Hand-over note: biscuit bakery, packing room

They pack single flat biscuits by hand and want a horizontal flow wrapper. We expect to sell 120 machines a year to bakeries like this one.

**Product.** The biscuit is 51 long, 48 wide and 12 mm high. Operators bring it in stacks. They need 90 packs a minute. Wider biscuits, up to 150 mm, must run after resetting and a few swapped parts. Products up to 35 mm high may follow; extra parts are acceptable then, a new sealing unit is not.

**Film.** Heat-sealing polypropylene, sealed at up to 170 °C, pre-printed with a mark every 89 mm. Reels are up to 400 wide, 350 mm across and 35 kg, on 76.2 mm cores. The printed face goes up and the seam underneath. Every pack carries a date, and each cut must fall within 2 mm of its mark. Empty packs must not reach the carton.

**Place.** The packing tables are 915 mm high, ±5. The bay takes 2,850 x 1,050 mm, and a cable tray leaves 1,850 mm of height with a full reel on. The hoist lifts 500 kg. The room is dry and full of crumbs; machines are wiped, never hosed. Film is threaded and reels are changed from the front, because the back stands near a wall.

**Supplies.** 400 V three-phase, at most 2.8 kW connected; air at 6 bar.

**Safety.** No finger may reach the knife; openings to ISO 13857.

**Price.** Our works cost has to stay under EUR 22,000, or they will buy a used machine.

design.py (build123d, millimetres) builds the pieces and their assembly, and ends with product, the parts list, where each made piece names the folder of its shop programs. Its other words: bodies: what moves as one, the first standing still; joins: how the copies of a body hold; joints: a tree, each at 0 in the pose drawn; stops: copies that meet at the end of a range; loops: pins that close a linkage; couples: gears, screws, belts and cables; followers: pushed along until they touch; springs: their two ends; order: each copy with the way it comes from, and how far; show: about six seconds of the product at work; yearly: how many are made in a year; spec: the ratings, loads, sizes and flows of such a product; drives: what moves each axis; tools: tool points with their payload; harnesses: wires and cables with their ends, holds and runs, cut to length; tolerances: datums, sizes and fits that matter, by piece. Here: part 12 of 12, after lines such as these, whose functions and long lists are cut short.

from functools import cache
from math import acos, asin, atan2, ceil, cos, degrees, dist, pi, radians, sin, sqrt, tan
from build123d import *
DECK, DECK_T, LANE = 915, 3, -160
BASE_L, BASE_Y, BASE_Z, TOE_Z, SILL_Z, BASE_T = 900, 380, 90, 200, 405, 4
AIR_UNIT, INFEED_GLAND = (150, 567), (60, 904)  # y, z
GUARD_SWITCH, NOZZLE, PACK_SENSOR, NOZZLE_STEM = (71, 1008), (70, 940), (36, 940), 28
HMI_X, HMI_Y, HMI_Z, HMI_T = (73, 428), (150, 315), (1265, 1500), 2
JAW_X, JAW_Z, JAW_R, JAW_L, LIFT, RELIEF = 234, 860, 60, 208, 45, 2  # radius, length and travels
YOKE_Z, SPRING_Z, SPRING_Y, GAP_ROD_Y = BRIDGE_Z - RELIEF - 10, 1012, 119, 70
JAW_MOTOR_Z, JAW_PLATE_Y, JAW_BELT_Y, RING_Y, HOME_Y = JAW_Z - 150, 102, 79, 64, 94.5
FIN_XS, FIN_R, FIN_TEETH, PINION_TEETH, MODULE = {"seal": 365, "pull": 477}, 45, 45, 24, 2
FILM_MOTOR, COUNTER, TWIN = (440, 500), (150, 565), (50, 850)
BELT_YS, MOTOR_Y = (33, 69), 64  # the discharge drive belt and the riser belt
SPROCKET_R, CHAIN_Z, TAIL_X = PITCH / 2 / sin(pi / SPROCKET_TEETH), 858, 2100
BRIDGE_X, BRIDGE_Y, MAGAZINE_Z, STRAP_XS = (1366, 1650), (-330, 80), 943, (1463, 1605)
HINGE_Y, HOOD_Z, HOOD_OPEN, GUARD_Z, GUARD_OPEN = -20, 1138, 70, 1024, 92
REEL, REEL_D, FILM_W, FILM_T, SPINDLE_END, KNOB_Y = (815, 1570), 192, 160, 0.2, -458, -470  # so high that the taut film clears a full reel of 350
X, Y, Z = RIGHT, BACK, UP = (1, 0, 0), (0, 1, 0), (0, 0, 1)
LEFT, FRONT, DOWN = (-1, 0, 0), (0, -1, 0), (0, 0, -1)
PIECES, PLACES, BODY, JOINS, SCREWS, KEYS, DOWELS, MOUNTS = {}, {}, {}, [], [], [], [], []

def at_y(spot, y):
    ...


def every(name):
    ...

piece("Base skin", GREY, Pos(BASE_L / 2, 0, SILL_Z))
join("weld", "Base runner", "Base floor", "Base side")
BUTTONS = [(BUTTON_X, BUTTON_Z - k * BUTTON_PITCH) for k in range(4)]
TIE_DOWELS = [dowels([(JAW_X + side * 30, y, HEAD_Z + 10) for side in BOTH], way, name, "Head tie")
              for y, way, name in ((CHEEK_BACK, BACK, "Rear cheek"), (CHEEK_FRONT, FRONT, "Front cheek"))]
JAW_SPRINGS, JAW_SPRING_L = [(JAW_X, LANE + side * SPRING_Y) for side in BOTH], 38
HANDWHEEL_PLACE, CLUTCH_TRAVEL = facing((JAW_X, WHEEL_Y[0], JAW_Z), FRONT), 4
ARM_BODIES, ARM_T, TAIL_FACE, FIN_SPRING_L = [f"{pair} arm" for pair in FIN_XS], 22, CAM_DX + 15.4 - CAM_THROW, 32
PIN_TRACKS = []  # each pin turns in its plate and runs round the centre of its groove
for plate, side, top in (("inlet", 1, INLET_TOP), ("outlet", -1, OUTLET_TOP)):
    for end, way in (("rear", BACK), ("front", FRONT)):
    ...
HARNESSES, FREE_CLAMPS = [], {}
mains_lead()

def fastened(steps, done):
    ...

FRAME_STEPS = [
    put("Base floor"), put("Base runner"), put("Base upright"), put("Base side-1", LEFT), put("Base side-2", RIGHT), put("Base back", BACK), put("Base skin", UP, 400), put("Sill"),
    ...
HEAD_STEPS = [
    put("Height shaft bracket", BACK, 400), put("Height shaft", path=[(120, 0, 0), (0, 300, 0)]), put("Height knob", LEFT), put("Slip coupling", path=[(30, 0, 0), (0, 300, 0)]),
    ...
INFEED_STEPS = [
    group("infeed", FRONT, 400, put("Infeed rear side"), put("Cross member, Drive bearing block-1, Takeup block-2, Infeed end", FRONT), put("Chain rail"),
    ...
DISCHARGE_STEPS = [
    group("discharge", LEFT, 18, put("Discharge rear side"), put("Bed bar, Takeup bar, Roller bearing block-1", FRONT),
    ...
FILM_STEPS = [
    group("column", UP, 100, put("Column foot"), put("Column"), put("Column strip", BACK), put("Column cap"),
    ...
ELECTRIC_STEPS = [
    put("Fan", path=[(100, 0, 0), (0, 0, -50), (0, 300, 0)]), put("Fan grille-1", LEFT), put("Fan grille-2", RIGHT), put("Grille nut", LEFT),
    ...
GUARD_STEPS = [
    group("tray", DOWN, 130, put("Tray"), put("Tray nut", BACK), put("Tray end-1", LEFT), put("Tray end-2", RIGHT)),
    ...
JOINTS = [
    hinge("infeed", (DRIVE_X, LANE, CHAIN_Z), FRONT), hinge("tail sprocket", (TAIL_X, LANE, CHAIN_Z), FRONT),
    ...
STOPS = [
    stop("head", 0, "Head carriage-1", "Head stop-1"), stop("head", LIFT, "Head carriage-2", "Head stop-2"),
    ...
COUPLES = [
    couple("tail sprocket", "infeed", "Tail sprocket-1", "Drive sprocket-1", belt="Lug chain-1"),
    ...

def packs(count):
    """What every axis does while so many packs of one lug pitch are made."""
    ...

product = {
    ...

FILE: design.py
    "pieces": PIECES,
    "bodies": {body: [copy for copy in BODY if BODY[copy] == body] for body in ("frame", *(joint["moves"] for joint in JOINTS))},
    "joins": JOINS,
    "tolerances": {"together": [*sorted({dowel["in"] for dowel in DOWELS}),  # aligned, held tight, reamed for their dowels and kept as sets
                                ("Former block", "Right hand nut"), ("Former block", "Left hand nut")]},
    "joints": JOINTS,
    "stops": STOPS,
    "couples": COUPLES,
    "loops": [{"between": [pin, plate], "at": spot, "axis": BACK} for pin, plate, spot, _ in PIN_TRACKS],
    "followers": [{"joint": f"{pair} arm", "between": [f"Fin arm-{k + 1}", f"Opening cam-{k + 1}"], "toward": -1} for k, pair in enumerate(FIN_XS)],
    "springs": [
        *({"copy": f"Jaw spring-{k + 1}", "from": ["head", (*spot, SPRING_Z + JAW_SPRING_L)], "to": ["yoke", (*spot, SPRING_Z)]} for k, spot in enumerate(JAW_SPRINGS)),
        *({"copy": f"Fin spring-{k + 1}", "from": ["frame", (place * Pos(0, 0, FIN_SPRING_L)).position], "to": [ARM_BODIES[k], place.position]} for k, place in enumerate(PLACES["Fin spring"]))],
    "drives": [  # 1.27 and 2.39 N m at 3000 rpm, through 10:1 at 95 %; in a jam the torque limiter parts the jaws from their servo at 15 N m
        {"joint": "infeed", "by": ["Servo case-2", "Servo shaft-2"], "rated": 12, "peak": 36, "speed": 1800, "brake": False},
        {"joint": "film servo", "by": ["Servo case-1", "Servo shaft-1"], "rated": 12, "peak": 36, "speed": 1800, "brake": False},
        {"joint": "lower jaw", "by": ["Jaw servo case-1", "Jaw servo shaft-1"], "rated": 22.7, "peak": 68, "speed": 1800, "brake": False}],
    "tools": [{"on": "Reel spindle-1", "at": at_y(REEL, LANE), "payload_kg": 35}, {"on": "Front deck-1", "at": (BRIDGE_X[0], LANE - 20, DECK), "payload_kg": 10},
              {"on": "Lower jaw-1", "at": (JAW_X, LANE, JAW_Z + JAW_R), "payload_kg": 0.5}],
    # Supplies. Mains 400 V, three phases, N and PE, 2.5 kW, 6 A: rear gland, right terminal strip, main switch on the column, back to the strip, three breakers.
    #   230 V, first breaker, through the contactor: the drives of the jaw (4.5 A), film (2.8 A) and infeed (2.8 A) servos, a phase each.
    #   230 V, second breaker: power supply (0.6 A) on L1, coder control (0.3 A) on L3.
    #   230 V, heater breaker with 30 mA trip, on L2 and with a neutral of its own: two solid-state relays and the temperature limiter (3.5 A).
    #   Both strips carry one net to a way and one wire to a clamp; plug-in bridges join the ways of N, of PE, of +24 V and of 0 V.
    #   24 V, 4 A from the power supply, left terminal strip: motion controller, safety relay, interface board, fan, touchscreen, temperature controllers.
    #   Earth: from the right terminal strip to studs in the base and the column, to the drives, motors and heaters, through the slip rings to a screw in each jaw and one in its shaft, and from the cabinet to both doors.
    #   Air, 6 bar: regulator, reject valve, nozzle, in hose 6 x 4.
    # Loads and inputs.
    #   Servos: each its drive, by a screened motor cable and an encoder cable; the drives follow the motion controller over CAN.
    #   Jaw heaters: relay 1, limiter, slip rings and the shafts' bores. Fin heaters: relay 2, limiter and brush rings. Harness Sealers, with the thermocouples.
    #   Home, print-mark and pack sensors, reject valve: interface board, and on to the motion controller. Harness Control.
    #   Emergency stops, both guard switches, hood and door switches: each by four cores to a two-channel input of the safety relay, which drops the contactor and the drives' torque. Harness Control.
    #   Buttons, selector and touchscreen: motion controller, up the post. Harness Control. Coder head: its control unit, through the column; the motion controller triggers each print.
    "harnesses": HARNESSES,
    "order": fastened(FRAME_STEPS + HEAD_STEPS + INFEED_STEPS + DISCHARGE_STEPS + FILM_STEPS + ELECTRIC_STEPS + GUARD_STEPS, set())[0],
    "show": [{"move": packs(3), "seconds": 3, "steady": True}, {"move": {"guard": GUARD_OPEN}, "seconds": 0.6}, {"move": {"hood": HOOD_OPEN}, "seconds": 0.6},
             {"move": {"handwheel.slide": CLUTCH_TRAVEL}, "seconds": 0.2}, {"move": {"lower jaw": 1440}, "seconds": 1},
             {"move": {"handwheel.slide": 0}, "seconds": 0.3}, {"move": {"head": LIFT, "width knob": 7200}, "seconds": 1}],
    "spec": {
        "size": [2570, 930, 1670],
        "grams": 420000,  # an estimate, with the reel; the machine holds no oil
        "volts": 400, "watts": 2500,
        "flows": [{"of": "air", "bar": 6, "in": (BASE_L + 20, AIR_UNIT[0] + 42, AIR_UNIT[1]), "out": at_y(NOZZLE, -15), "bore": 2.5}],
        "hot": {copy: 190 for copy in (*every("Jaw heater"), *every("Fin heater"))},
        "mates": [["Motor plate-1", "planetary 60 mount", at_y(FILM_MOTOR, MOTOR_Y), BACK],
                  ["Jaw motor plate-1", "planetary 80 mount", (JAW_X, JAW_PLATE_Y + 12, JAW_MOTOR_Z), BACK],
                  ["Main plate-1", "rail bed 15"], ["Rear cheek-1", "square block 15 table"], ["Front cheek-1", "housing seat 6005"],
                  ["Reel spindle-1", "shaft seat 6005"], ["Fin cartridge-1", "housing seat 6002"], ["Jaw gear-1", "keyed hub 25"],
                  ["Drive sprocket-1", "keyed hub 20"], ["Panel shell-1", "22 hole", at_y(BUTTONS[0], HMI_Y[0]), FRONT], ["Panel shell-1", "cutout 48"]],
        "work": [{"drive": "lower jaw", "by": "motor", "out": "upper jaw", "travel": 360, "newtons": 8000, "rated": 22700},
                 {"drive": "film servo", "by": "motor", "out": "pull rear wheel", "travel": 360 * PINION_TEETH / FIN_TEETH, "newtons": 100 * FIN_R, "rated": 12000},
                 {"drive": "infeed", "by": "motor", "out": "tail sprocket", "travel": 360, "newtons": round(100 * SPROCKET_R), "rated": 12000}],
        "loads": [{"on": "Reel spindle-1", "newtons": 350, "way": DOWN, "at": at_y(REEL, LANE)},
                  {"on": "Lower jaw-1", "newtons": 700, "way": DOWN, "at": (JAW_X, LANE, JAW_Z + JAW_R)}]},
}
